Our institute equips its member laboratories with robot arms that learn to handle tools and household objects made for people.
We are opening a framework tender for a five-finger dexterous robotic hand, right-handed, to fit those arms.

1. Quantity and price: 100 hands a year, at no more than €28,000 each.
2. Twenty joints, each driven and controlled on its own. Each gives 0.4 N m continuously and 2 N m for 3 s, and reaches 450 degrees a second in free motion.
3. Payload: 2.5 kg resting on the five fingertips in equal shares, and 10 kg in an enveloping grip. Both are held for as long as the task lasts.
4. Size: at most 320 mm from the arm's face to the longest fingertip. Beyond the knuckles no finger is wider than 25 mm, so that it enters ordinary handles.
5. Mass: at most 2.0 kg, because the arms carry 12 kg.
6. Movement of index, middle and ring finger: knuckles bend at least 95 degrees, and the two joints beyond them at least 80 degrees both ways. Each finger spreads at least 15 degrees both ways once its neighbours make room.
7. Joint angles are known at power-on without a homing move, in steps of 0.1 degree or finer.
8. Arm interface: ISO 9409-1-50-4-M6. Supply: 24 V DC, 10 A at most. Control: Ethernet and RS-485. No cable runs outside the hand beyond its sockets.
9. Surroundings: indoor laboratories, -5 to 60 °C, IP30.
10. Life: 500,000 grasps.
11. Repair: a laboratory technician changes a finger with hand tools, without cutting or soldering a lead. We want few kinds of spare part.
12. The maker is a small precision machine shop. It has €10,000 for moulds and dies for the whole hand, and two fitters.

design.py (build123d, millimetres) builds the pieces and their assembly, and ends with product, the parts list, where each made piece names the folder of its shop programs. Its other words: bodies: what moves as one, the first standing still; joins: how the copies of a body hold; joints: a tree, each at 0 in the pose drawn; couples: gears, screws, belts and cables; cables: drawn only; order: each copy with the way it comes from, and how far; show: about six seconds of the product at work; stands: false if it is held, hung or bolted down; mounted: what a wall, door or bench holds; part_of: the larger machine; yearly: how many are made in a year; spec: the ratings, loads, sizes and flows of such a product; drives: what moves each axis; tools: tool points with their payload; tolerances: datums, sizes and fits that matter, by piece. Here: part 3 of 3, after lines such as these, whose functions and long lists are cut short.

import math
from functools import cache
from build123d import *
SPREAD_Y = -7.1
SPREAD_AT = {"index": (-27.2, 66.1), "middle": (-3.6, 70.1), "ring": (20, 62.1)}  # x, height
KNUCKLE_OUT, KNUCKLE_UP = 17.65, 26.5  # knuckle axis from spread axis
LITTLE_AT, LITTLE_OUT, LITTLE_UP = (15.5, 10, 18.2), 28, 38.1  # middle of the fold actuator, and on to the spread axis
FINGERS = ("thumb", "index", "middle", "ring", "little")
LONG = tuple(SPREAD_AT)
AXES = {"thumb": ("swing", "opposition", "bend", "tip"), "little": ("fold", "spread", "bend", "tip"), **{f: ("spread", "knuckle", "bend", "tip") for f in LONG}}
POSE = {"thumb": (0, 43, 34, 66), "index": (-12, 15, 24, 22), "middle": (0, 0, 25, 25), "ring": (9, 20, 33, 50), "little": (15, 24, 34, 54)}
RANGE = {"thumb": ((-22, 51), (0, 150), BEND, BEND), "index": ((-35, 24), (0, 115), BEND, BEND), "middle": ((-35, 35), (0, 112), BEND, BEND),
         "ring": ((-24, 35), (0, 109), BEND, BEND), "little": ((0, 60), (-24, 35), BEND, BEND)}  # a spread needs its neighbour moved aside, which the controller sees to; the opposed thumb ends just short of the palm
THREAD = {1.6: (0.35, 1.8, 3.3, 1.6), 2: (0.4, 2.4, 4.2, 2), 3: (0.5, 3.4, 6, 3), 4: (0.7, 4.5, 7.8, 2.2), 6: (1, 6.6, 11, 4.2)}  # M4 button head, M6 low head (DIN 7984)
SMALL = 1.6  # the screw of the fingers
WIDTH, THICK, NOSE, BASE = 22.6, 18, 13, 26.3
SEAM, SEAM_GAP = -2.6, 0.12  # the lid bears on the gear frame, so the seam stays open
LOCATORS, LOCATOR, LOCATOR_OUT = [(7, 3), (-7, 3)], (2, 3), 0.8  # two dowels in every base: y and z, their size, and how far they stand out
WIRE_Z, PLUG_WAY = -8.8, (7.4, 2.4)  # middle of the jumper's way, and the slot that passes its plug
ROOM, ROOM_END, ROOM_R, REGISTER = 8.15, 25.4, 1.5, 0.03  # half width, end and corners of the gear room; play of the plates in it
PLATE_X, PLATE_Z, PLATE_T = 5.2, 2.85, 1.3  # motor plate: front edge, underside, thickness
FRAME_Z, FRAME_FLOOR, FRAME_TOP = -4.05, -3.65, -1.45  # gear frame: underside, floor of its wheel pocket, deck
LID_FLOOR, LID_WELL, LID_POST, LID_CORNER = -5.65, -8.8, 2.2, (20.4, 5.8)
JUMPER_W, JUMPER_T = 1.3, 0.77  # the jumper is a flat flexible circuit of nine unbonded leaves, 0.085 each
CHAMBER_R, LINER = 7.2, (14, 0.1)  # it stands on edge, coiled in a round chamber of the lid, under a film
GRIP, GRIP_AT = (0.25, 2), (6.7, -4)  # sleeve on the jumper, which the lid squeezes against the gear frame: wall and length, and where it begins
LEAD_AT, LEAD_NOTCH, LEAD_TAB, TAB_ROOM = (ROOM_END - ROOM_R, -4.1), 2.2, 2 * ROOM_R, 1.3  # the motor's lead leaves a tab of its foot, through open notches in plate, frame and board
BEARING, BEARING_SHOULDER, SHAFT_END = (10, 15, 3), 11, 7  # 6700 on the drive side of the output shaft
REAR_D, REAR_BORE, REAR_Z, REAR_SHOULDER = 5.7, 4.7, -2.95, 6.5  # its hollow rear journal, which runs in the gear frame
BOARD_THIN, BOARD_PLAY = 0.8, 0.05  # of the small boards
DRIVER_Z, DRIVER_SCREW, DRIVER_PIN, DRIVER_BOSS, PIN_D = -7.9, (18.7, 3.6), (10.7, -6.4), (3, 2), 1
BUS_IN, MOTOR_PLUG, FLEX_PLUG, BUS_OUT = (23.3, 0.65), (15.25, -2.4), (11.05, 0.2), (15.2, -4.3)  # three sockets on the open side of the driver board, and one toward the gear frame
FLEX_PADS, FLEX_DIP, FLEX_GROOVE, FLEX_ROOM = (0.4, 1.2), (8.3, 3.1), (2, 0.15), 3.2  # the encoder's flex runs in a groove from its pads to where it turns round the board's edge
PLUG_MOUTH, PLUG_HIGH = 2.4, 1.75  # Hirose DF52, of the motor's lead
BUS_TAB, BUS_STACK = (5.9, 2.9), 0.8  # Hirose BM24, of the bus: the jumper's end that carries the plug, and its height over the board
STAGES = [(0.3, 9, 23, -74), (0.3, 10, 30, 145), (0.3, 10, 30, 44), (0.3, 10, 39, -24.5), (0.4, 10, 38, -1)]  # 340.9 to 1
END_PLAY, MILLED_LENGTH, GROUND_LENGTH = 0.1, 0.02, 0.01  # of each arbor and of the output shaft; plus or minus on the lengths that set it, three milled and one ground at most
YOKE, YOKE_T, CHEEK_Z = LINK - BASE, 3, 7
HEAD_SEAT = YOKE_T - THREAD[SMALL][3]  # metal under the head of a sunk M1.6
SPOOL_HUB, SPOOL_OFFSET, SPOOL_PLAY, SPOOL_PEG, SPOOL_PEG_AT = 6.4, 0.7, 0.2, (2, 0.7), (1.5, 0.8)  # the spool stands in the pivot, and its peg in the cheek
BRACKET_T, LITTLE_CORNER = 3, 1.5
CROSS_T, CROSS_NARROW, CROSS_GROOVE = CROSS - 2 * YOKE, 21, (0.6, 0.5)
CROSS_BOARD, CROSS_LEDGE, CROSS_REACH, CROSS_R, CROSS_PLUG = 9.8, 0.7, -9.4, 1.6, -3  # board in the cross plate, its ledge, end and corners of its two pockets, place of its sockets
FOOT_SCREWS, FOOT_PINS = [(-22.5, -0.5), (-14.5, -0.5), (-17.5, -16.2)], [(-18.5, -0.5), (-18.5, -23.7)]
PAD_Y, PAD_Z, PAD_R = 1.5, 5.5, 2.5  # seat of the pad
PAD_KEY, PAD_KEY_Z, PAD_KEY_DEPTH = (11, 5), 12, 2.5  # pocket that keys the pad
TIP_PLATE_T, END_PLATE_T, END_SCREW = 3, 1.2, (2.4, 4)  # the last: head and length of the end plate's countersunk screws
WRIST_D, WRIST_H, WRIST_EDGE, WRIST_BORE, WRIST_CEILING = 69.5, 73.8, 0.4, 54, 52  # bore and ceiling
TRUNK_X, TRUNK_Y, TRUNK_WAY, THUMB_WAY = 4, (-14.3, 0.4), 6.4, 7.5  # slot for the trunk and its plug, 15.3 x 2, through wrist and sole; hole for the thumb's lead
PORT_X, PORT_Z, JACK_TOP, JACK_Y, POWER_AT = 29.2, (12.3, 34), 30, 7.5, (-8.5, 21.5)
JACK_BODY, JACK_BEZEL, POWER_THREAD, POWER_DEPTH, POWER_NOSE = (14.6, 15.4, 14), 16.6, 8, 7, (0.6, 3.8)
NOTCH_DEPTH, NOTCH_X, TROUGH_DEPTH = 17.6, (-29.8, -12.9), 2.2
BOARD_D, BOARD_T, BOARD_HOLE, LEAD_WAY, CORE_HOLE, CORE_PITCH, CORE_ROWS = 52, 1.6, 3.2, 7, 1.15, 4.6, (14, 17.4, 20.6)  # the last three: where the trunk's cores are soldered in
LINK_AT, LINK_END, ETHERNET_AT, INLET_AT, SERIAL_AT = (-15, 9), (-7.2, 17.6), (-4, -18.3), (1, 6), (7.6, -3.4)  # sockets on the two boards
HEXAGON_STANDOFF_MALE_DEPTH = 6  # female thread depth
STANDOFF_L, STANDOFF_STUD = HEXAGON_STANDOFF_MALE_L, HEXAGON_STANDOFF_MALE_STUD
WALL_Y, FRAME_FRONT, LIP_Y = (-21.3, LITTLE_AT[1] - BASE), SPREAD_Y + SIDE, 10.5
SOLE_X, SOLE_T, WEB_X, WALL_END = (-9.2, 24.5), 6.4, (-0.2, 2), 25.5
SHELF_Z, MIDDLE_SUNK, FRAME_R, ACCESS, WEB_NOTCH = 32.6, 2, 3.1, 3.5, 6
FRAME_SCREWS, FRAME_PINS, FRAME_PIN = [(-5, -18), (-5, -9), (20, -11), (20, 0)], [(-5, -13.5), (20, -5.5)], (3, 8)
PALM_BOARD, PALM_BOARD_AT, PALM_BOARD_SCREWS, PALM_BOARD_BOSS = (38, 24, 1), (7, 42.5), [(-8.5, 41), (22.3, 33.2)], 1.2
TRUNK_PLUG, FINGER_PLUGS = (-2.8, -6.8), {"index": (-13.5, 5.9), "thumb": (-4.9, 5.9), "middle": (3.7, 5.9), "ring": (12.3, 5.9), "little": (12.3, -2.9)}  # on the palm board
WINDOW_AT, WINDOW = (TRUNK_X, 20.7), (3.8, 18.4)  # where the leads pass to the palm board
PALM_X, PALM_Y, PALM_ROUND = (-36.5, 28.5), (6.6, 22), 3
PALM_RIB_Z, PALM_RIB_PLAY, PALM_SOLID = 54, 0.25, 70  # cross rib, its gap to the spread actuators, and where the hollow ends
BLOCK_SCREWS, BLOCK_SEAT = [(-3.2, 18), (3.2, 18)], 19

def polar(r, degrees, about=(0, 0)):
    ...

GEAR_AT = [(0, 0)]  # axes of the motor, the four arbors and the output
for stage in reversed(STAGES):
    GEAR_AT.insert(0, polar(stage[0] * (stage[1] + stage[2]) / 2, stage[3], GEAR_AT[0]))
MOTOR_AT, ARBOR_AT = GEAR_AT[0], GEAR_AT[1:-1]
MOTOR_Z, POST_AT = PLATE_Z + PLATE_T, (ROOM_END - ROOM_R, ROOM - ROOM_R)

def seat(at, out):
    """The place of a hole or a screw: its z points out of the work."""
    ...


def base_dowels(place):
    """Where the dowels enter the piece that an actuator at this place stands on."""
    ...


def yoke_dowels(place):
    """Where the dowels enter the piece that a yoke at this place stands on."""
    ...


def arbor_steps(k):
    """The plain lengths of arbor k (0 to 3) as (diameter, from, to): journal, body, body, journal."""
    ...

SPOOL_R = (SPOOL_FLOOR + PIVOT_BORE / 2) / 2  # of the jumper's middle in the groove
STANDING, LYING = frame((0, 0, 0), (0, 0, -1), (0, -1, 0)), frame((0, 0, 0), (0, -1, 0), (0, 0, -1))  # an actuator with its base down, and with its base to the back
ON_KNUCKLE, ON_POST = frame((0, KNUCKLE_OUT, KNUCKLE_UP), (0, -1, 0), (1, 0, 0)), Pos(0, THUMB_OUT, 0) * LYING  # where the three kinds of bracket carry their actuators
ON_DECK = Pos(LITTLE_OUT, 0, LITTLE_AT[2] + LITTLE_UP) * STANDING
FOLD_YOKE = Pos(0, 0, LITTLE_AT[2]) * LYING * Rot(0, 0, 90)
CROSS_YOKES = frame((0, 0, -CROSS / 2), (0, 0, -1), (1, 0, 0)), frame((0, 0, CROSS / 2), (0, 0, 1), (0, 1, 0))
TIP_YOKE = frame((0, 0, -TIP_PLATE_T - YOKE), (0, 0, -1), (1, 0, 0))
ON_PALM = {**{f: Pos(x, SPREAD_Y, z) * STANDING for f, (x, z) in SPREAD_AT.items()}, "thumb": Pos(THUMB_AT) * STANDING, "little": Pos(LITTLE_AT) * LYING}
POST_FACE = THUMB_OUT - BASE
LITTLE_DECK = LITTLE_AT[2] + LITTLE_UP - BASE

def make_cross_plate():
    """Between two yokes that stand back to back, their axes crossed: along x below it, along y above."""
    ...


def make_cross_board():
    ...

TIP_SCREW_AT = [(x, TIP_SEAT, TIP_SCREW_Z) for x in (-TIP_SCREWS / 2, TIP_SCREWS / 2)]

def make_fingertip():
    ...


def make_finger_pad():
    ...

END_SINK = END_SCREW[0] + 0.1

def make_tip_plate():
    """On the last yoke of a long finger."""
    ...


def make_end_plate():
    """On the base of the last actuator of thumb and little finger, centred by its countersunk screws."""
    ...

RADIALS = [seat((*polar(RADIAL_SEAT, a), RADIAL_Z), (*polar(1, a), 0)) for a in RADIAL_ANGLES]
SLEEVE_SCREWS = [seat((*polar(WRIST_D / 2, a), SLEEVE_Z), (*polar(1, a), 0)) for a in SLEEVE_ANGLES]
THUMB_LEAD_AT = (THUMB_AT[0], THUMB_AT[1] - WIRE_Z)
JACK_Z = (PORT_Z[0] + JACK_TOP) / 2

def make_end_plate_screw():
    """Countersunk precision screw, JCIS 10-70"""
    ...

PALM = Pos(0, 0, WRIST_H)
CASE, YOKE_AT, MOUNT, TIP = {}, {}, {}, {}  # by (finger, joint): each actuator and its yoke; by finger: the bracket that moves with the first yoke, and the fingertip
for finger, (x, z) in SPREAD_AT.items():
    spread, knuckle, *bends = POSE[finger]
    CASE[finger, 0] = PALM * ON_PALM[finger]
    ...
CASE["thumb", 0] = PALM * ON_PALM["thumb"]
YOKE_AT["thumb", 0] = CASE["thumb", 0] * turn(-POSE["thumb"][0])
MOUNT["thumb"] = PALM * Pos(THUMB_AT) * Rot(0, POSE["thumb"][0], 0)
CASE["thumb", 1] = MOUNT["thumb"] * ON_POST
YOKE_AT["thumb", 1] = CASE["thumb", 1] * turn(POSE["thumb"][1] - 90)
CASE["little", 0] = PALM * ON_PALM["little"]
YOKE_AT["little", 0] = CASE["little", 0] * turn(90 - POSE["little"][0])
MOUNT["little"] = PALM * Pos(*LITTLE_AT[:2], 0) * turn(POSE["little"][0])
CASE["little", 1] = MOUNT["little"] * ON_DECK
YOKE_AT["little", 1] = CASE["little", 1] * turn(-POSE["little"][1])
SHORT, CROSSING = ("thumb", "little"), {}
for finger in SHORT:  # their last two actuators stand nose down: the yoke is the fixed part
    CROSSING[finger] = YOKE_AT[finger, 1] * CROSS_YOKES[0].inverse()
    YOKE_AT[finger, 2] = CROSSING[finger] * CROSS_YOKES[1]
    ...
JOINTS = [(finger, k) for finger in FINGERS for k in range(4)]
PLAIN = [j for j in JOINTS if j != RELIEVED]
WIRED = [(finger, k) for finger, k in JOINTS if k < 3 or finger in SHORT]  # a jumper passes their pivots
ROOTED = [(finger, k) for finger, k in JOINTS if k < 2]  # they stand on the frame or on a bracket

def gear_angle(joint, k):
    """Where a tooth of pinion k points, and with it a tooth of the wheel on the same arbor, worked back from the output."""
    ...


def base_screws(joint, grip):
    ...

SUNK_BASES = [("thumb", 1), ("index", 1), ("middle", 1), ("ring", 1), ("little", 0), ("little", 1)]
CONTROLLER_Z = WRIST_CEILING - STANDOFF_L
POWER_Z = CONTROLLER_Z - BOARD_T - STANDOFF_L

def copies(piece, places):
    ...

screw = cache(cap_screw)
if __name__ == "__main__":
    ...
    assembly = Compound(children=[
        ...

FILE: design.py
        *copies(screw(2, 6), [MOUNT["little"] * seat((BLOCK_SEAT, y, z), (1, 0, 0)) for y, z in BLOCK_SCREWS]),  # Little cover screw
        *copies(make_cross_plate(), CROSSING.values()),  # Cross plate
        *copies(make_cross_board(), [place * Pos(0, 0, -BOARD_THIN / 2) for place in CROSSING.values()]),  # Cross board
        *copies(make_tip_plate(), [TIP[f] for f in LONG]),  # Tip plate
        *copies(make_end_plate(), [TIP[f] for f in SHORT]),  # End plate
        *copies(make_end_plate_screw(), [p for f in SHORT for p in base_screws((f, 3), END_PLATE_T - (END_SINK - END_SCREW[0]) / 2)]),  # End plate screw
        *copies(make_fingertip(), [TIP[f] for f in FINGERS]),  # Fingertip
        *copies(make_finger_pad(), [TIP[f] for f in FINGERS]),  # Finger pad
        *copies(screw(SMALL, 4), [TIP[f] * seat(at, (0, 1, 0)) for f in FINGERS for at in TIP_SCREW_AT]),  # Tip screw
    ])


# ================================================================ the product
def point(place, at=(0, 0, 0)):
    return [round(v, 4) for v in (place * Pos(at)).position]


def way(place, along):
    return [round(v, 6) for v in (place * Pos(along)).position - place.position]


def nth(piece, index, each=1):
    """The copies of a piece that belong to the index-th user, counted from 0."""
    return [f"{piece}-{index * each + k + 1}" for k in range(each)]


def own(joint, *pieces):
    each = {"Case screw": 2, "Fine gear wheel": 2, "Yoke screw": 4, "Yoke dowel": 2, "Base dowel": 2}
    users = lambda piece: {"Chamber liner": WIRED, "Jumper grip": WIRED, "Jumper spool": WIRED, "Base dowel": ROOTED}.get(piece, JOINTS)
    return [copy for piece in pieces if joint in users(piece) for copy in nth(piece, users(piece).index(joint), each.get(piece, 1))]


def lid_copy(joint):
    return nth("Actuator lid", PLAIN.index(joint)) if joint in PLAIN else ["Relieved actuator lid-1"]


def named(joint):
    return f"{joint[0]} {AXES[joint[0]][joint[1]]}"


def link(finger, k):
    """The body that joint k of a finger moves; the palm comes before the first."""
    return "palm" if k < 0 else f"{finger} link {k + 1}"


def nose_down(joint):
    return joint[0] in SHORT and joint[1] > 1


def case_body(joint):
    return link(joint[0], joint[1] - (not nose_down(joint)))


def yoke_body(joint):
    return link(joint[0], joint[1] - nose_down(joint))


def base_screw_copies(joint):
    return nth("Base screw", SUNK_BASES.index(joint), 4) if joint in SUNK_BASES else nth(f"{joint[0].capitalize()} root screw", 0, 4)


def carrier(joint):
    """The copy that a rooted actuator stands on."""
    finger, k = joint
    if k == 0:
        return ["Thumb foot-1" if finger == "thumb" else "Palm frame-1"]
    return nth("Knuckle bracket", LONG.index(finger)) if finger in LONG else [f"{finger.capitalize()} bracket-1"]


def tip_copies(finger):
    k = FINGERS.index(finger)
    plate = nth("Tip plate", LONG.index(finger)) if finger in LONG else nth("End plate", SHORT.index(finger))
    return plate, nth("Fingertip", k), nth("Finger pad", k), nth("Tip screw", k, 2)


def knuckle_copies(finger):
    k = LONG.index(finger)
    return nth("Knuckle bracket", k), [f"{finger.capitalize()} knuckle cover-1"], nth("Knuckle cover screw", k, 2)


def train(joint):
    """The copies that turn together on the motor's axis and on each arbor: the wheel, if there is one, then the pinion."""
    wheels = own(joint, "First gear wheel", "Fine gear wheel", "Fourth gear wheel")
    return [own(joint, "Motor rotor", "Motor pinion"), *[[gear, *own(joint, f"{k} pinion arbor")] for gear, k in zip(wheels, ("First", "Second", "Third", "Fourth"))]]


IN_CASE = ("Actuator case", "Pivot bush", "Case screw", "Motor plate", "Gear frame", "Motor stator", "Front bearing outer ring", "Encoder board", "Driver board", "Driver board screw",
           "Chamber liner", "Jumper grip", "Base dowel")
ON_YOKE = ("Yoke", "Idler yoke", "Yoke screw", "Yoke dowel", "Hub", "Hub washer", "Hub screw", "Idler pivot", "Jumper spool", "Output gear shaft", "Front bearing inner ring", "Magnet holder", "Encoder magnet")
RATED, STALL, SPEED = 0.4, 2, 450  # N m and degrees a second at each joint

bodies = {"palm": ["Wrist-1"], **{link(*j): [] for j in JOINTS}}
joints, couples, drives = [], [], []
joins = [["Ethernet jack-1", "Wrist sleeve-1", "snap"], ["Clocking dowel-1", "Arm adapter-1", "press"], *[[pin, "Wrist-1", "press"] for pin in nth("Frame dowel", 0, 2) + nth("Thumb foot dowel", 0, 2)]]  # m6 dowels in H7 holes are a light drive fit

for j in JOINTS:
    finger, k = j
    bodies[case_body(j)] += own(j, *IN_CASE) + lid_copy(j)
    bodies[yoke_body(j)] += own(j, *ON_YOKE)
    sense = 1 if j == ("thumb", 1) else -1  # of the joint about the actuator's z
    joints.append({"name": named(j), "type": "hinge", "on": link(finger, k - 1), "moves": link(*j), "at": point(CASE[j]), "axis": way(CASE[j], (0, 0, sense)),
                   "range": [end - POSE[finger][k] for end in RANGE[finger][k]]})
    drives.append({"joint": named(j), "by": own(j, "Motor stator", "Motor rotor"), "rated": RATED, "peak": STALL, "speed": SPEED, "brake": False})
    driver, wheel_copy, sign = named(j), own(j, "Output gear shaft")[0], -sense if nose_down(j) else sense
    for stage in reversed(range(len(STAGES))):
        name, (_, pinion, wheel_teeth, _), turning = f"{named(j)} arbor {stage}" if stage else f"{named(j)} rotor", STAGES[stage], train(j)[stage]
        bodies[name] = turning
        joints.append({"name": name, "type": "hinge", "on": case_body(j), "moves": name, "at": point(CASE[j], (*GEAR_AT[stage], 0)), "axis": way(CASE[j], (0, 0, 1))})
        couples.append({"follows": name, "drive": driver, "ratio": -sign * wheel_teeth / pinion, "between": [turning[1], wheel_copy]})
        joins.append([*turning, "glue" if stage else "press"])  # retaining compound keeps each wheel on its spline
        driver, wheel_copy, sign = name, turning[0], 1
    joins += [[*own(j, *pair), "glue"] for pair in (("Motor stator", "Motor plate"), ("Encoder magnet", "Magnet holder"), ("Magnet holder", "Output gear shaft"), ("Encoder board", "Gear frame"))]
    joins += [[*own(j, *pair), "press"] for pair in (("Hub", "Output gear shaft"), ("Hub", "Yoke"), ("Idler pivot", "Idler yoke"))] + [[*own(j, "Pivot bush"), *lid_copy(j), "press"]]
    joins += [[pin, *own(j, "Yoke"), "press"] for pin in own(j, "Yoke dowel")] + [[pin, *carrier(j), "press"] for pin in own(j, "Base dowel")]
    joins += [[liner, *own(j, "Gear frame"), "glue"] for liner in own(j, "Chamber liner")]
for finger in FINGERS:
    plate, tip, pad, screws = tip_copies(finger)
    bodies[link(finger, 3)] += plate + tip + pad + screws
    bodies[link(finger, 0)] += base_screw_copies((finger, 1))
    joins.append([*pad, *tip, "overmould"])
for finger in LONG:
    bodies[link(finger, 0)] += sum(knuckle_copies(finger), [])
for k, finger in enumerate(SHORT):
    bodies[link(finger, 1)] += nth("Cross plate", k) + nth("Cross board", k)
    joins.append([*nth("Cross board", k), *nth("Cross plate", k), "glue"])
    bodies[link(finger, 3)] += nth("End plate screw", k, 4)
bodies[link("thumb", 0)] += ["Thumb bracket-1"]
bodies[link("little", 0)] += ["Little bracket-1", "Little cover-1", *nth("Little cover screw", 0, 2)]


def put(names, place=None, along=(0, 0, 1), travel=30):
    return {"put": names, "from": way(place or Location(), along), "travel": travel}


def actuator_steps(j):
    """The case lies open side up; everything goes in along the axis. The jumper is plugged into the driver board before that is screwed down, and the motor's lead and the encoder's flex after.
    The jumper, heat-set to its spiral, is laid on the liner and led through the bush as the lid goes on. Now the actuator can be run and tested by itself.
    The free plug passes pivot and tunnel lengthwise, and is pinched onto the next link's socket while the idler half still slides on the jumper, or before a bracket covers that socket's window.
    Only then is the jumper laid in the spool; the bow in the tunnel gives the slack to set the idler half into the bush."""
    drop, lift = lambda names: put(names, CASE[j], (0, 0, -1), 25), lambda names: put(names, CASE[j], (0, 0, 1), 15)
    group = lambda name, first, *steps: [{"group": f"{named(j)} {name}", "steps": [{"put": first}, *steps]}, drop([f"@{named(j)} {name}"])]
    each = lambda move, *pieces: [move([copy]) for copy in own(j, *pieces)]
    _, *gears = train(j)
    first, second, third, fourth = [group(f"gear {k}", [shaft], (lift if k < 4 else drop)([gear])) for k, (gear, shaft) in enumerate(gears, 1)]
    return {"group": named(j), "steps": [
        {"put": own(j, "Actuator case")}, drop(own(j, "Front bearing outer ring", "Front bearing inner ring")),
        *group("motor", own(j, "Motor stator", "Motor rotor"), *each(drop, "Motor plate", "Motor pinion")), *first, *second, *third,
        *group("output", own(j, "Output gear shaft"), *each(drop, "Magnet holder", "Encoder magnet")), *fourth,
        *group("gear frame", own(j, "Gear frame"), *each(drop, "Encoder board", "Chamber liner")),
        *each(drop, "Jumper grip", "Driver board", "Driver board screw"), *group("lid", lid_copy(j), *each(drop, "Pivot bush")), drop(own(j, "Case screw")),
        *group("idler half", own(j, "Idler yoke"), *each(lift, "Idler pivot", "Jumper spool"), put(own(j, "Yoke screw")[1::2], YOKE_AT[j], (1, 0, 0), 20))]}


def hinge_steps(j):
    """The drive half is screwed down in the open. With its jumper plugged in, the actuator slides under the cheek until the idler half sits on the dowels.
    Without its hub it swings freely, and is swung aside for a 1.5 key to drive each idler screw, which the nose keeps in its hole.
    An M2x10 draws the greased hub through the cheek and into the shaft, and its own screw draws it home."""
    onto, inward = lambda names, travel=30: put(names, YOKE_AT[j], (1, 0, 0), travel), lambda piece: put(own(j, piece), YOKE_AT[j], travel=15)
    return [{"group": f"{named(j)} drive half", "steps": [{"put": own(j, "Yoke")}, put(own(j, "Yoke dowel"), YOKE_AT[j], (-1, 0, 0), 10)]}, onto([f"@{named(j)} drive half"]),
            onto(own(j, "Yoke screw")[::2], 20), actuator_steps(j), onto([f"@{named(j)}"]), inward("Hub"), inward("Hub washer"), inward("Hub screw")]


def base_dowel_step(j):
    return put(own(j, "Base dowel"), CASE[j], (-1, 0, 0), 10)


def base_steps(j):
    return [{"group": f"{named(j)} carrier", "steps": [{"put": carrier(j)}, base_dowel_step(j)]}, put([f"@{named(j)} carrier"], CASE[j], (1, 0, 0)), put(base_screw_copies(j), CASE[j], (1, 0, 0), 15)]


def tip_steps(finger):
    _, tip, pad, screws = tip_copies(finger)
    return [{"group": f"{finger} fingertip", "steps": [{"put": tip}, put(pad, TIP[finger], (0, 1, 0), 10)]}, put([f"@{finger} fingertip"], TIP[finger], travel=10), put(screws, TIP[finger], (0, 1, 0), 10)]


def finger_steps(f):
    plate = tip_copies(f)[0]
    if f in LONG:  # from the tip to the root
        _, cover, screws = knuckle_copies(f)
        steps = [{"put": plate}, *tip_steps(f), *[s for k in (3, 2, 1) for s in hinge_steps((f, k))], *base_steps((f, 1)),
                 *hinge_steps((f, 0)), put(cover, MOUNT[f], (0, -1, 0)), put(screws, MOUNT[f], (0, -1, 0), 10)]
    else:  # from the cross plate to the tip, then to the root
        k = SHORT.index(f)
        steps = [{"put": nth("Cross plate", k)}, put(nth("Cross board", k), CROSSING[f], travel=10), *hinge_steps((f, 2)), *hinge_steps((f, 3)),
                 put(plate, TIP[f]), put(nth("End plate screw", k, 4), TIP[f], travel=10), *tip_steps(f), *hinge_steps((f, 1))]
    if f == "thumb":
        steps += [*base_steps((f, 1)), *hinge_steps((f, 0)), *base_steps((f, 0))]
    if f == "little":
        steps += [*base_steps((f, 1)), *hinge_steps((f, 0)),
                  put(["Little cover-1"], MOUNT[f], (1, 0, 0)), put(nth("Little cover screw", 0, 2), MOUNT[f], (1, 0, 0))]
    return {"group": f, "steps": steps}


BACK, FRONT, BELOW = (0, -1, 0), (0, 1, 0), (0, 0, -1)
palm_steps = [{"put": ["Palm frame-1"]}, *[base_dowel_step((f, 0)) for f in (*LONG, "little")],
              *[s for f in ("middle", "index", "ring") for s in (finger_steps(f), put([f"@{f}"], travel=60), put(base_screw_copies((f, 0)), along=BELOW, travel=16))],
              finger_steps("little"), put(["@little"], along=FRONT, travel=90), put(base_screw_copies(("little", 0)), along=BACK, travel=10),
              put(["Palm board-1"], along=BACK), put(nth("Palm board screw", 0, 2), along=BACK, travel=10)]
order = [{"put": ["Wrist-1"]}, put(nth("Frame dowel", 0, 2), travel=10), put(nth("Thumb foot dowel", 0, 2)), finger_steps("thumb"), put(["@thumb"]), put(nth("Thumb foot screw", 0, len(FOOT_SCREWS)), along=BELOW),
         {"group": "palm", "steps": palm_steps}, {"put": ["@palm"], "path": [[0, 0, 5], [80, 0, 0]]}, put(nth("Frame screw", 0, 4), along=BELOW, travel=45),
         put(["Palm cover-1"], along=FRONT, travel=12), put(nth("Palm cover screw", 0, 2), along=FRONT, travel=20),
         *[put(names, along=BELOW) for names in (nth("Standoff", 0, 3), ["Controller board-1"], nth("Standoff", 1, 3), ["Power board-1"], nth("Power board screw", 0, 3))],
         put(["Back cover-1"], along=BACK, travel=45), put(nth("Back cover screw", 0, 2), along=(-1, 0, 0), travel=10), put(["Back cover screw-3"], along=(1, 0, 0), travel=20),
         put(["Wrist sleeve-1"], along=BELOW), *[put(nth("Sleeve screw", k), place, travel=12) for k, place in enumerate(SLEEVE_SCREWS)],
         put(["Power socket-1", "Ethernet jack-1"], along=(1, 0, 0), travel=25),
         {"group": "adapter", "steps": [{"put": ["Arm adapter-1"]}, put(["Clocking dowel-1"], travel=10)]}, put(["@adapter"], along=BELOW, travel=15),
         *[put(nth("Wrist screw", k), place, travel=12) for k, place in enumerate(RADIALS)]]


def run(body, place, *steps):
    """Points of a cable, each with its heading, in the coordinates of a place."""
    return [[body, point(place, at), way(place, Vector(along).normalized())] for at, along in steps]


def backward(path):
    return [[body, at, [-v for v in along]] for body, at, along in reversed(path)]


TAB_EDGE, TAB_Z = BUS_TAB[1] / 2, BUS_STACK + JUMPER_T / 2  # where the jumper leaves its plug, from the socket's middle and from the board


def by_base(j):
    """From the socket at the back of a driver board out through the base."""
    return run(case_body(j), CASE[j], ((BUS_IN[0] + TAB_EDGE, BUS_IN[1], DRIVER_Z - TAB_Z), (1, 0, 0)))


COIL_Z, COIL_R = (LID_FLOOR + FRAME_Z - LINER[1]) / 2, (CHAMBER_R - JUMPER_T / 2 - 0.05, (SPOOL_HUB + JUMPER_T) / 2 + 0.05)  # height, and radius at both ends
COIL_FROM, COIL_TO, COIL_TRAVEL = -45, -1010, 180  # its ends in mid travel, and the most that a joint winds it; it is 88 long
DIVE = [((*polar(SPOOL_R + 0.05, 15), COIL_Z - 0.05), (*polar(1, -80), -0.2)), ((*polar(SPOOL_R, -30), -6), (*polar(1, -120), -0.55)), ((*polar(SPOOL_R, -80), -7.35), (*polar(1, -170), -0.55)),
        ((*polar(SPOOL_R, -130), -8.7), (*polar(1, -220), -0.4)), ((-4.8, 0.8, -8.9), (*polar(1, 135), 0.05)), ((-7.1, 1.8, WIRE_Z), (-1, 0, 0))]  # down the spool's groove, which stands still in the yoke, and in a bow along the tunnel


def coil_point(t, angle):
    """From the coil's outer end (0) to its inner (1). As the joint winds it, its turns draw from the chamber's wall to the hub."""
    (outer, inner), turns, wound = COIL_R, (COIL_FROM - COIL_TO - angle) / 360, 0.5 - angle / COIL_TRAVEL
    ease = lambda turn: math.sin(math.pi * min(turn, 0.5)) ** 2
    share, toward = wound * ease(t * turns) + (1 - wound) * (1 - ease((1 - t) * turns)), COIL_FROM - 360 * t * turns
    on_wall = Vector(*polar(outer - JUMPER_T * t * turns, toward), COIL_Z)
    on_hub = Vector(*polar(inner + JUMPER_T * (1 - t) * turns, toward, polar(-SPOOL_OFFSET, angle)), COIL_Z)
    return on_wall + (on_hub - on_wall) * share


def by_pivot(j):
    """From the socket on a driver board with a quarter twist to the grip, round the lid's chamber as a clock spring, and down the spool into the idler cheek."""
    angle, count = gear_angle(j, len(STAGES)), 18
    coil = [(tuple(coil_point(t, angle)), tuple((coil_point(t + 0.001, angle) - coil_point(t - 0.001, angle)).normalized())) for k in range(count + 1) for t in [k / count]]
    plug, (x, y), z = (BUS_OUT[0] - TAB_EDGE, BUS_OUT[1], DRIVER_Z + BOARD_THIN + TAB_Z), GRIP_AT, (LID_FLOOR + FRAME_Z) / 2
    return run(case_body(j), CASE[j], *[(at, (-1, 0, 0)) for at in (plug, (x + GRIP[1], y, z), (x, y, z))], *coil) + run(yoke_body(j), YOKE_AT[j], *DIVE)


def to_cross_board(finger, upper):
    """From a yoke's tunnel to the socket on that side of the cross board."""
    sense = 1 if upper else -1
    point_at = lambda along, z: (0, along, sense * z) if upper else (along, 0, sense * z)
    socket = BOARD_THIN / 2 + TAB_Z
    return run(link(finger, 1), CROSSING[finger], (point_at(WIRE_Z + 0.5, CROSS_T / 2), point_at(1, -1.4)), (point_at(CROSS_PLUG - TAB_EDGE, socket), point_at(1, 0)))


def between(finger, k):
    """The way through the bracket that follows joint k, if there is one."""
    body, side = link(finger, k), KNUCKLE_OUT - BASE - BRACKET_T - 0.9
    if k > 0:
        return []
    if finger == "thumb":
        return run(body, MOUNT[finger], ((0.4, 8.3, YOKE - 0.8), (-0.1, 0, 1)), ((0, 10.7, YOKE + 1.6), (-0.1, 1, 0)), ((-0.3, 13.1, YOKE - 0.8), (-0.1, 0, -1)), ((-BUS_IN[1], POST_FACE, TAB_Z - DRIVER_Z), (0, 1, 0)))
    if finger == "little":
        return run(body, MOUNT[finger], ((YOKE + BRACKET_T, 0, LITTLE_DECK - 3.6), (1, 0, -0.3)), ((LITTLE_OUT - 4, 5.4, LITTLE_DECK - 6.6), (1, 1, 0)), ((LITTLE_OUT + BUS_IN[1], TAB_Z - DRIVER_Z, LITTLE_DECK - 1), (0, 0, 1)))
    return run(body, MOUNT[finger], ((0, -WIRE_Z, YOKE), (0, -0.25, 1)), ((0, 5, YOKE + 2.6), (0, -1, 0)), ((0, side + 3.7, YOKE + 0.8), (0, -1, 0)),
               ((0, side, YOKE + 4.5), (0, 0, 1)), ((0, side, KNUCKLE_UP - 3.6), (0, 0, 1)), ((-4, side, KNUCKLE_UP + 0.4), (-1, 0, 0)),
               ((-6.2, side, KNUCKLE_UP + 0.4), (-1, 0, 0)), ((DRIVER_Z - TAB_Z, side + 2.9, KNUCKLE_UP - 0.3), (0, 1, -0.25)))


def jumpers(finger, k):
    """From joint k to the next. Where two yokes stand back to back, each actuator has a jumper of its own to the cross board."""
    this, after = (finger, k), (finger, k + 1)
    if nose_down(after) and not nose_down(this):
        return [by_pivot(j) + to_cross_board(finger, j == after) for j in (this, after)]
    return [(by_base if nose_down(this) else by_pivot)(this) + between(finger, k) + backward((by_pivot if nose_down(after) else by_base)(after))]


def motor_lead(j):
    (x, y), bend = LEAD_AT, 4.4
    return run(case_body(j), CASE[j], ((x, y, MOTOR_Z), (0, 0, -1)), ((x, y, WIRE_Z + bend), (0, 0, -1)), ((x - bend, y, WIRE_Z - 0.3), (-1, 0, 0)), ((MOTOR_PLUG[0] + PLUG_MOUTH, y, WIRE_Z), (-1, 0, 0)))


def encoder_flex(j):
    """Along its groove above the liner, and with a bow of slack round the driver board's edge to the open side."""
    (x, y), under, bend = FLEX_DIP, FRAME_Z + FLEX_GROOVE[1] / 2, 0.7
    along = Vector(FLEX_DIP) - Vector(FLEX_PADS)
    turns = Vector(x, y, under) - along.normalized() * bend
    return run(case_body(j), CASE[j], ((*FLEX_PADS, under), along), (turns, along), ((x, y, under - bend), DOWNWARD), ((x, y, WIRE_Z), DOWNWARD), ((x + bend, y - bend, WIRE_Z - bend), (1, -1, 0)),
               ((*FLEX_PLUG, DRIVER_Z - 1.05), (1, -1, 0)))


def palm_lead(finger):
    """From the base of a finger's first actuator to its socket on the palm board."""
    x, behind, under = WINDOW_AT[0], WALL_Y[0] - 5.4, SHELF_Z - 1.5
    if finger == "little":
        steps = [((LITTLE_AT[0], WALL_Y[0], LITTLE_AT[2] - WIRE_Z), (0, -1, 0))]
    else:
        if finger == "thumb":  # down through the wrist and up beside the web
            (a, b), (c, d), low = THUMB_LEAD_AT, (TRUNK_X, TRUNK_Y[1]), WRIST_CEILING - WRIST_H
            steps = [((a, b, low), (0, 0, -1)), (((a + c) / 2, (b + d) / 2, low - 6), (c - a, d - b, 0)), ((c, d, low), (0, 0, 1)), ((c, d, 2 * SOLE_T), (0, 0, 1))]
        else:
            a, b = SPREAD_AT[finger][0], SPREAD_Y - WIRE_Z
            toward = math.copysign(1, x - a)
            steps = [((a - toward * 0.4, b, SHELF_Z + 2.5), (0, 0, -1)), ((a + toward * 3.3, b, under), (toward, 0, 0)), ((x, b - 4.5, under - 2), (0, -1, -0.3))]
        across, high = {"index": (-0.7, 28), "thumb": (-0.7, 26), "middle": (0.7, 28), "ring": (0.7, 26)}[finger]
        steps += [((x + across, WALL_Y[1] + 2, high), (0, -1, 0)), ((x + across, WALL_Y[0] - 0.5, high), (0, -1, 0))]
    u, v = (a + b for a, b in zip(PALM_BOARD_AT, FINGER_PLUGS[finger]))
    steps += [(((u + steps[-1][0][0]) / 2, behind, 32), (u - steps[-1][0][0], 0, 12)), ((u, WALL_Y[0] - PALM_BOARD_BOSS - PALM_BOARD[2] - TAB_Z, v - TAB_EDGE), (0, 0, 1))]
    return by_base((finger, 0)) + run("palm", PALM, *steps)


def trunk_core(side, row, pin):
    """From its hole in the power board, in two files through the slots, to its pin of the palm board's socket."""
    x, y, (back, face) = TRUNK_X + side * 0.9, TRUNK_Y[0] + 1.7 * (2 - row), WALL_Y
    end = (PALM_BOARD_AT[0] + TRUNK_PLUG[0] + 2 * pin - 7, back - PALM_BOARD_BOSS - PALM_BOARD[2] - 1, WRIST_H + PALM_BOARD_AT[1] + TRUNK_PLUG[1] - 4)
    return run("palm", Location(), ((TRUNK_X + side * CORE_PITCH / 2, -CORE_ROWS[row], POWER_Z), UPWARD), ((x, y - 2, WRIST_CEILING), UPWARD), ((x, y, WRIST_H + SOLE_T), UPWARD),
               ((x, (back + face) / 2, WRIST_H + 21 - 2.4 * row), (0, -1, 1)), (end, UPWARD))


def hanging(at, z):
    """A point of a board in the wrist."""
    return at[0], -at[1], z


def lead(d, finish, path):
    return {"d": d, "finish": f"{finish} rubber", "through": path}


UPWARD, DOWNWARD, INWARD = (0, 0, 1), (0, 0, -1), (-1, 0, 0)
POWER_FACE, CONTROLLER_FACE = POWER_Z - BOARD_T, CONTROLLER_Z - BOARD_T
# Rails: 24 V, 10 A from the locking power socket through the power board's 10 A fuse, polarity guard and surge clamp, and up the trunk (two AWG 20 a pole) to the palm board;
#   there a 5 A fuse for each finger. 5 V, 1 A from the power board to the controller board, which makes its 3.3 V. Each driver board makes 3.3 V, 0.5 A of its own.
# Braking: twenty rotors at full speed hold 0.5 J. Above 27.7 V a chopper on the power board turns it into heat, 200 W at most, before the surge clamp or a bridge (35 V) sees it.
# Motors: each has its three-phase bridge (3.7 A peak) on the driver board in its case, at the end of a nine-core lead: phases, three Hall sensors, their supply, and a thermistor.
#   An amplifier reads the winding's current on two shunts, 0.6 V/A, and the bridges chop its peaks at a limit that the processor sets, 1.37 A at most: a mean of 1.18 A is the joint's stall torque.
#   A finger then draws 2.8 A stalled cold, 3.7 A stalled hot and 4.7 A moving. The controller keeps the whole hand to 10 A, and the driver takes the current back as the thermistor nears 110 C.
# Encoders: a 14-bit sensor on the encoder board reads the magnet in the output shaft, and speaks SSI over a flexible circuit that plugs onto the driver board's open side.
# Jumpers and finger leads: flat flexible circuits of nine polyimide leaves, bonded only at the plugs, each with one layer of 50 um rolled annealed copper at its middle. Four leaves carry 24 V, four the return, one RS-485.
#   A finger lead feeds four motors (4.7 A), and is 1.8 wide with 0.3 mm2 a pole; a jumper feeds three at most (3.5 A), and is 1.3 wide with 0.2 mm2 a pole.
#   Each end has a Hirose BM24-10DP/2 plug, with a 5 A power contact for each pole and a row of signal contacts for each bus wire. The ribbon leaves it at one side, so it reaches its socket one way round only. Every way passes the plug.
# Host: Ethernet on two pairs of the jack, RS-485 on a third. There is no brake, fan or stop button: the safety relay of the robot's cell cuts the 24 V.
cables = [
    lead(3.2, "red", run("palm", Location(), ((PORT_X - POWER_DEPTH, *POWER_AT), INWARD), (hanging((INLET_AT[0] + 4.6, INLET_AT[1]), POWER_FACE - 4), INWARD))),
    lead(1.2, "blue", run("palm", Location(), ((PORT_X - JACK_BODY[2], JACK_Y - 3, JACK_Z), INWARD), ((11.2, 0.5, 23), (0, -1, 0.3)), ((15, -3.4, 26.5), (1, 0, 0.5)), ((18.5, 0, 29.8), (0, 1, 0.3)),
                          (hanging((SERIAL_AT[0] + 2.6, SERIAL_AT[1]), POWER_FACE - 2), INWARD))),
    lead(2.4, "blue", run("palm", Location(), ((PORT_X - JACK_BODY[2], JACK_Y, JACK_Z), INWARD), ((3, 12.5, JACK_Z), (-1, 0.8, 0)), (hanging(ETHERNET_AT, POWER_FACE - 2), UPWARD), (hanging(ETHERNET_AT, CONTROLLER_FACE - 2), UPWARD))),
    lead(1.8, "black", run("palm", Location(), (hanging(LINK_AT, CONTROLLER_FACE - 2), DOWNWARD), (hanging(LINK_AT, POWER_FACE - 6), DOWNWARD),
                           (hanging([(a + b) / 2 for a, b in zip(LINK_AT, LINK_END)], POWER_FACE - 11.8), hanging([b - a for a, b in zip(LINK_AT, LINK_END)], 0)),
                           (hanging(LINK_END, POWER_FACE - 6), UPWARD), (hanging(LINK_END, POWER_FACE - 2), UPWARD))),
    *[lead(1.6, finish, trunk_core(*place)) for finish, place in (("red", (-1, 0, 1)), ("red", (-1, 1, 2)), ("black", (1, 0, 3)), ("black", (1, 1, 4)), ("blue", (0, 2, 5.5)))],
    *[lead(JUMPER_T, "orange", palm_lead(finger)) for finger in FINGERS],
    *[lead(JUMPER_T, "orange", path) for finger in FINGERS for k in range(3) for path in jumpers(finger, k)],
    *[lead(1.4, "red", motor_lead(j)) for j in JOINTS],
    *[lead(0.1, "orange", encoder_flex(j)) for j in JOINTS]]


def grasp(**angles):
    return {named((f, k)): angle - POSE[f][k] for f, four in angles.items() for k, angle in enumerate(four)}


OPEN = grasp(thumb=(-8, 12, 5, 0), index=(-20, 0, 0, 0), middle=(-4, 0, 0, 0), ring=(12, 0, 0, 0), little=(0, 33, 0, 0))
PINCH = grasp(thumb=(-5, 86, 40, 15), index=(0, 61, 45, 20), middle=(5, 15, 20, 10), ring=(13, 10, 15, 10), little=(5, 30, 10, 10))
BALL_GRIP = grasp(thumb=(12, 100, 5, 45), index=(-12, 38, 42, 35), middle=(0, 36, 44, 35), ring=(5, 32, 42, 35), little=(25, 33, 40, 40))
FIST = grasp(thumb=(-10, 30, 10, 20), index=(-3, 72, 70, 55), middle=(0, 72, 70, 55), ring=(4, 72, 70, 55), little=(0, 14, 70, 70))
show = [{"move": move, "seconds": seconds} for move, seconds in ((OPEN, 1), (PINCH, 1.2), (BALL_GRIP, 1.2), (OPEN, 1), (FIST, 1.2), (grasp(**POSE), 1))]

AL, AL_STRONG, GEAR_STEEL = "aluminium 6061-T6", "aluminium 7075-T6", "case-hardening steel 16MnCr5"
GREY, BLACK, WHITE = "#a0a09e anodised aluminium", "#2b2b2c anodised aluminium", "#eeeeec plastic"


def made(material, finish, *names):
    return {name: {"folder": name.lower().replace(" ", "_"), "material": material, "finish": finish} for name in names}


def screws_of(size, *names):
    bright = {"Yoke screw": "stainless steel", "Hub screw": "zinc steel"}  # the hub screw is of class 12.9
    return {name: {"bought": f"ISO4762 {size}", "finish": bright.get(name, "blackened steel")} for name in names}


def thread(male, d, pitch, start, end):
    return {"male": male, "d": d, "pitch": pitch, "from": [0, 0, start], "to": [0, 0, end]}


def fit(at, z, size="H7"):
    return {"at": [*at, z], "size": size, "position": 0.02}


def length(at, z, within=MILLED_LENGTH):
    """A face that sets end play, measured from the piece's datum."""
    return {"at": [*at, z], "place": within}


def dowel_fits(*places):
    return [{"at": point(place, (0, 0, -LOCATOR_OUT / 2)), "size": "H7", "position": 0.02} for place in places]


def held(*features, datum=None):
    return {"general": "ISO 2768-fH", **({"datums": [list(datum)]} if datum else {}), "features": list(features)}


def register(z, play):
    """The walls that line up case, plates and lid, and that the bores are placed from."""
    return [{"at": [*at, z], "place": 0.012} for at in ((ROOM_END / 2, ROOM - play), (ROOM_END / 2, play - ROOM), (ROOM_END - play, 0))]


def shoulders(journal, body, foot, head):
    """The ground length between a shaft's two thrust faces."""
    return held(length(((journal[0] + body[0]) / 4, 0), foot, GROUND_LENGTH), datum=((journal[1] + body[1]) / 4, 0, head))


def arbor_shoulders(k):
    (lower, _, foot), (body, *_), _, (upper, head, _) = arbor_steps(k)
    return shoulders((lower, upper), (body, body), foot, head)

tolerances = {
    "Actuator case": held(*register(SEAM + 1, 0), fit((0, 0), PLATE_Z + BEARING[2] - 1, "H6"), length((0.3 - BEARING[1] / 2, 0), PLATE_Z + BEARING[2]),
                          *dowel_fits(*[seat((BASE, y, z), (1, 0, 0)) for y, z in LOCATORS]), datum=(*POST_AT, MOTOR_Z)),
    "Gear frame": held(*register(SEAM, REGISTER), fit((0, 0), SEAM), *[fit(at, FRAME_Z) for at in ARBOR_AT], length((-REAR_D, REAR_D / 2), FRAME_TOP), length((ARBOR_AT[-1][0], 3), FRAME_FLOOR), datum=(*POST_AT, PLATE_Z)),
    "Motor plate": held(*register(PLATE_Z + PLATE_T / 2, REGISTER), *[fit(at, PLATE_Z + PLATE_T / 2) for at in GEAR_AT[:-1]], length(POST_AT, MOTOR_Z), datum=(*POST_AT, PLATE_Z)),
    **{name: held(*register(FRAME_Z + 0.3, 0), fit((0, 0), LID_FLOOR - 0.5)) for name in ("Actuator lid", "Relieved actuator lid")},
    "Output gear shaft": shoulders((REAR_D, BEARING[0]), (REAR_SHOULDER, BEARING_SHOULDER), FRAME_TOP + END_PLAY, PLATE_Z),
    **{f"{name} pinion arbor": arbor_shoulders(k) for k, name in enumerate(("First", "Second", "Third", "Fourth"))},
    "Yoke": held(*dowel_fits(*[seat((-YOKE, y, z), (-1, 0, 0)) for y, z in LOCATORS])),
    "Idler yoke": held(fit((0, 0), WIRE_Z), *dowel_fits(*[seat((HEAD_SEAT - YOKE, y, z), (-1, 0, 0)) for y, z in LOCATORS])),
    "Knuckle bracket": held(*dowel_fits(*yoke_dowels(STANDING), *base_dowels(ON_KNUCKLE))),
    "Thumb bracket": held(*dowel_fits(*yoke_dowels(STANDING), *base_dowels(ON_POST))),
    "Little bracket": held(*dowel_fits(*yoke_dowels(FOLD_YOKE), *base_dowels(ON_DECK))),
    "Cross plate": held(*dowel_fits(*[p for place in CROSS_YOKES for p in yoke_dowels(place)])),
    "Tip plate": held(*dowel_fits(*yoke_dowels(TIP_YOKE))),
    "Thumb foot": held(*[fit(at, 1 - NOTCH_DEPTH) for at in FOOT_PINS], *dowel_fits(*base_dowels(ON_PALM["thumb"]))),
    "Wrist": {"general": "ISO 2768-mK", "features": [*[fit(at, WRIST_H - 2) for at in FRAME_PINS], *[fit(at, WRIST_H - NOTCH_DEPTH - 1) for at in FOOT_PINS]]},
    "Palm frame": {"general": "ISO 2768-mK", "features": [*[fit(at, 2) for at in FRAME_PINS], *dowel_fits(*[p for f in (*LONG, "little") for p in base_dowels(ON_PALM[f])])]}}

# The motor is a flat slotted inner-rotor one, 2.5 mN m per root watt, wound to order for 24 V
# Its light rotor holds 0.024 J at 450 degrees a second: a pad that meets something hard at that speed puts 1.7 N m on the gears, a bare link 2.3.
# Through the gears, at the 0.6 efficiency that they keep with thin grease, its 2.1 and 9.9 mN m give 0.43 and 2 N m, and its 27300 rpm give 480 degrees a second.
MOTOR = "brushless inner-rotor motor 15.4 x 6.25 with Hall sensors, thermistor and knurled shaft, 24 V, 8.4 mN m/A, 11 ohm, 0.25 A and 2.1 mN m rated, 1.18 A and 9.9 mN m for 3 s, 27300 rpm"
product = {
    "name": "Five-finger dexterous robot hand",
    "yearly": 100,  # built to order
    "pieces": {
        **made(AL, BLACK, "Wrist", "Wrist sleeve", "Arm adapter"), **made(AL, "aluminium", "Magnet holder"), **made(AL_STRONG, BLACK, "Palm frame"),
        **made(AL_STRONG, GREY, "Actuator case", "Actuator lid", "Relieved actuator lid", "Yoke", "Idler yoke", "Knuckle bracket", "Thumb foot", "Thumb bracket", "Little bracket", "Cross plate", "Tip plate", "End plate", "Fingertip"),
        **made("phosphor bronze", "phosphor bronze", "Motor plate", "Gear frame", "Pivot bush"),
        **made(GEAR_STEEL, "steel", "First pinion arbor", "Second pinion arbor", "Third pinion arbor", "Fourth pinion arbor", "First gear wheel", "Fine gear wheel", "Fourth gear wheel", "Output gear shaft"),
        **made("alloy steel 42CrMo4", "steel", "Motor pinion", "Hub"),  # quenched and tempered bar
        **made("stainless steel 303", "stainless steel", "Idler pivot"),
        **made("PA12", WHITE, "Back cover", "Palm cover", "Index knuckle cover", "Middle knuckle cover", "Ring knuckle cover", "Little cover", "Jumper spool"),
        **made("silicone", "#e4e4e2 rubber", "Finger pad"),  # 40 Shore A
        **made("FR4", "green", "Driver board", "Encoder board", "Cross board", "Palm board", "Controller board", "Power board"),
        "Motor stator": {"bought": MOTOR, "material": "steel", "finish": "steel", "grams": 5},
        "Motor rotor": {"bought": MOTOR, "material": "steel", "finish": "steel", "grams": 1.1},
        **{f"Front bearing {r} ring": {"bought": "ball bearing 6700, 10 x 15 x 3", "material": "steel", "finish": "steel", "grams": g} for r, g in (("outer", 0.9), ("inner", 0.5))},
        "Encoder magnet": {"bought": "diametric NdFeB magnet 2.5 x 1.5 for an absolute magnetic encoder", "material": "steel", "finish": "nickel", "grams": 0.06},
        "Chamber liner": {"bought": "self-adhesive polyester disc 14 x 0.1", "material": "PET", "finish": "clear", "grams": 0.02},
        "Jumper grip": {"bought": "silicone sleeve 1 x 0.3 wall x 2, stretched over the jumper", "material": "silicone", "finish": "black rubber", "grams": 0.003},
        "End plate screw": {"bought": "countersunk cross-recess precision screw M1.6 x 4, head 2.4", "material": "steel", "finish": "stainless steel", "grams": 0.06,
                            "threads": [thread(True, SMALL, THREAD[SMALL][0], (SMALL - END_SCREW[0]) / 2, -END_SCREW[1])]},
        "Power socket": {"bought": "screw-locking DC panel socket 5.5 x 2.5, 24 V, 11 A, bush and coupling thread M8 x 0.75, with leads", "material": "brass", "finish": "nickel", "grams": 2.8,
                         "threads": [thread(True, POWER_THREAD, 0.75, 0, -POWER_DEPTH)]},
        "Ethernet jack": {"bought": "snap-in panel socket RJ45, Cat 5e, with lead", "material": "PC", "finish": "black plastic", "grams": 5},
        "Standoff": {"bought": "male-female hexagon standoff M3 x 8 + 6, 5.5 across flats, brass", "material": "brass", "finish": "brass", "grams": 1.78,
                     "threads": [thread(True, 3, 0.5, -0.75, -STANDOFF_STUD), thread(False, 3, 0.5, STANDOFF_L, STANDOFF_L - HEXAGON_STANDOFF_MALE_DEPTH)]},
        "Frame dowel": {"bought": "ISO2338 3x8"}, "Clocking dowel": {"bought": "ISO2338 2x6"}, "Wrist screw": {"bought": "ISO7380 M4x6"},
        **{name: {"bought": "ISO2338 2x3"} for name in ("Yoke dowel", "Base dowel", "Thumb foot dowel")},
        "Sleeve screw": {"bought": "ISO10642 M2x8", "finish": "blackened steel"}, "Hub washer": {"bought": "ISO7089 M2", "finish": "stainless steel"},
        **screws_of("M1.6x4", "Yoke screw", "Base screw", "Driver board screw", "Knuckle cover screw", "Tip screw"), **screws_of("M1.6x5", "Thumb root screw"),
        **screws_of("M1.6x6", "Ring root screw"), **screws_of("M1.6x10", "Index root screw"), **screws_of("M1.6x12", "Case screw", "Middle root screw"),
        **screws_of("M2x4", "Palm board screw", "Back cover screw"), **screws_of("M2x6", "Little cover screw"), **screws_of("M2x8", "Hub screw"),
        **screws_of("M3x6", "Power board screw", "Palm cover screw"), **screws_of("M3x8", "Thumb foot screw"), **screws_of("M3x25", "Frame screw"),
    },
    "bodies": bodies, "joins": joins, "joints": joints, "couples": couples, "drives": drives, "cables": cables, "order": order, "show": show,
    "tools": [{"on": tip_copies(f)[2][0], "at": point(TIP[f], (0, 7.5, 11)), "payload_kg": 0.5} for f in FINGERS],  # the rated pinch of 2.5 kg is shared by five fingertips; the 10 kg of an enveloping grip lies on links and palm
    "tolerances": tolerances,
    "stands": False, "mounted": ["Arm adapter-1"], "part_of": "robot arm",  # four M6 and a dowel, which come with the arm, hold the adapter
    "spec": {"grams": 1763, "volts": 24, "watts": 240, "ip": 30, "celsius": [-5, 60], "mates": [["Arm adapter-1", "PCD 50"]],
             "loads": [{"on": tip_copies("middle")[1][0], "newtons": 19, "way": way(TIP["middle"], (0, -1, 0)), "at": point(TIP["middle"], (0, PAD_Y, PAD_KEY_Z))},  # what stalls a straight finger
                       {"on": "Palm cover-1", "newtons": 100, "way": [0, -1, 0], "at": point(PALM, (SPREAD_AT["middle"][0], PALM_Y[1], PALM_RIB_Z))}]},  # the rated enveloping grip
}
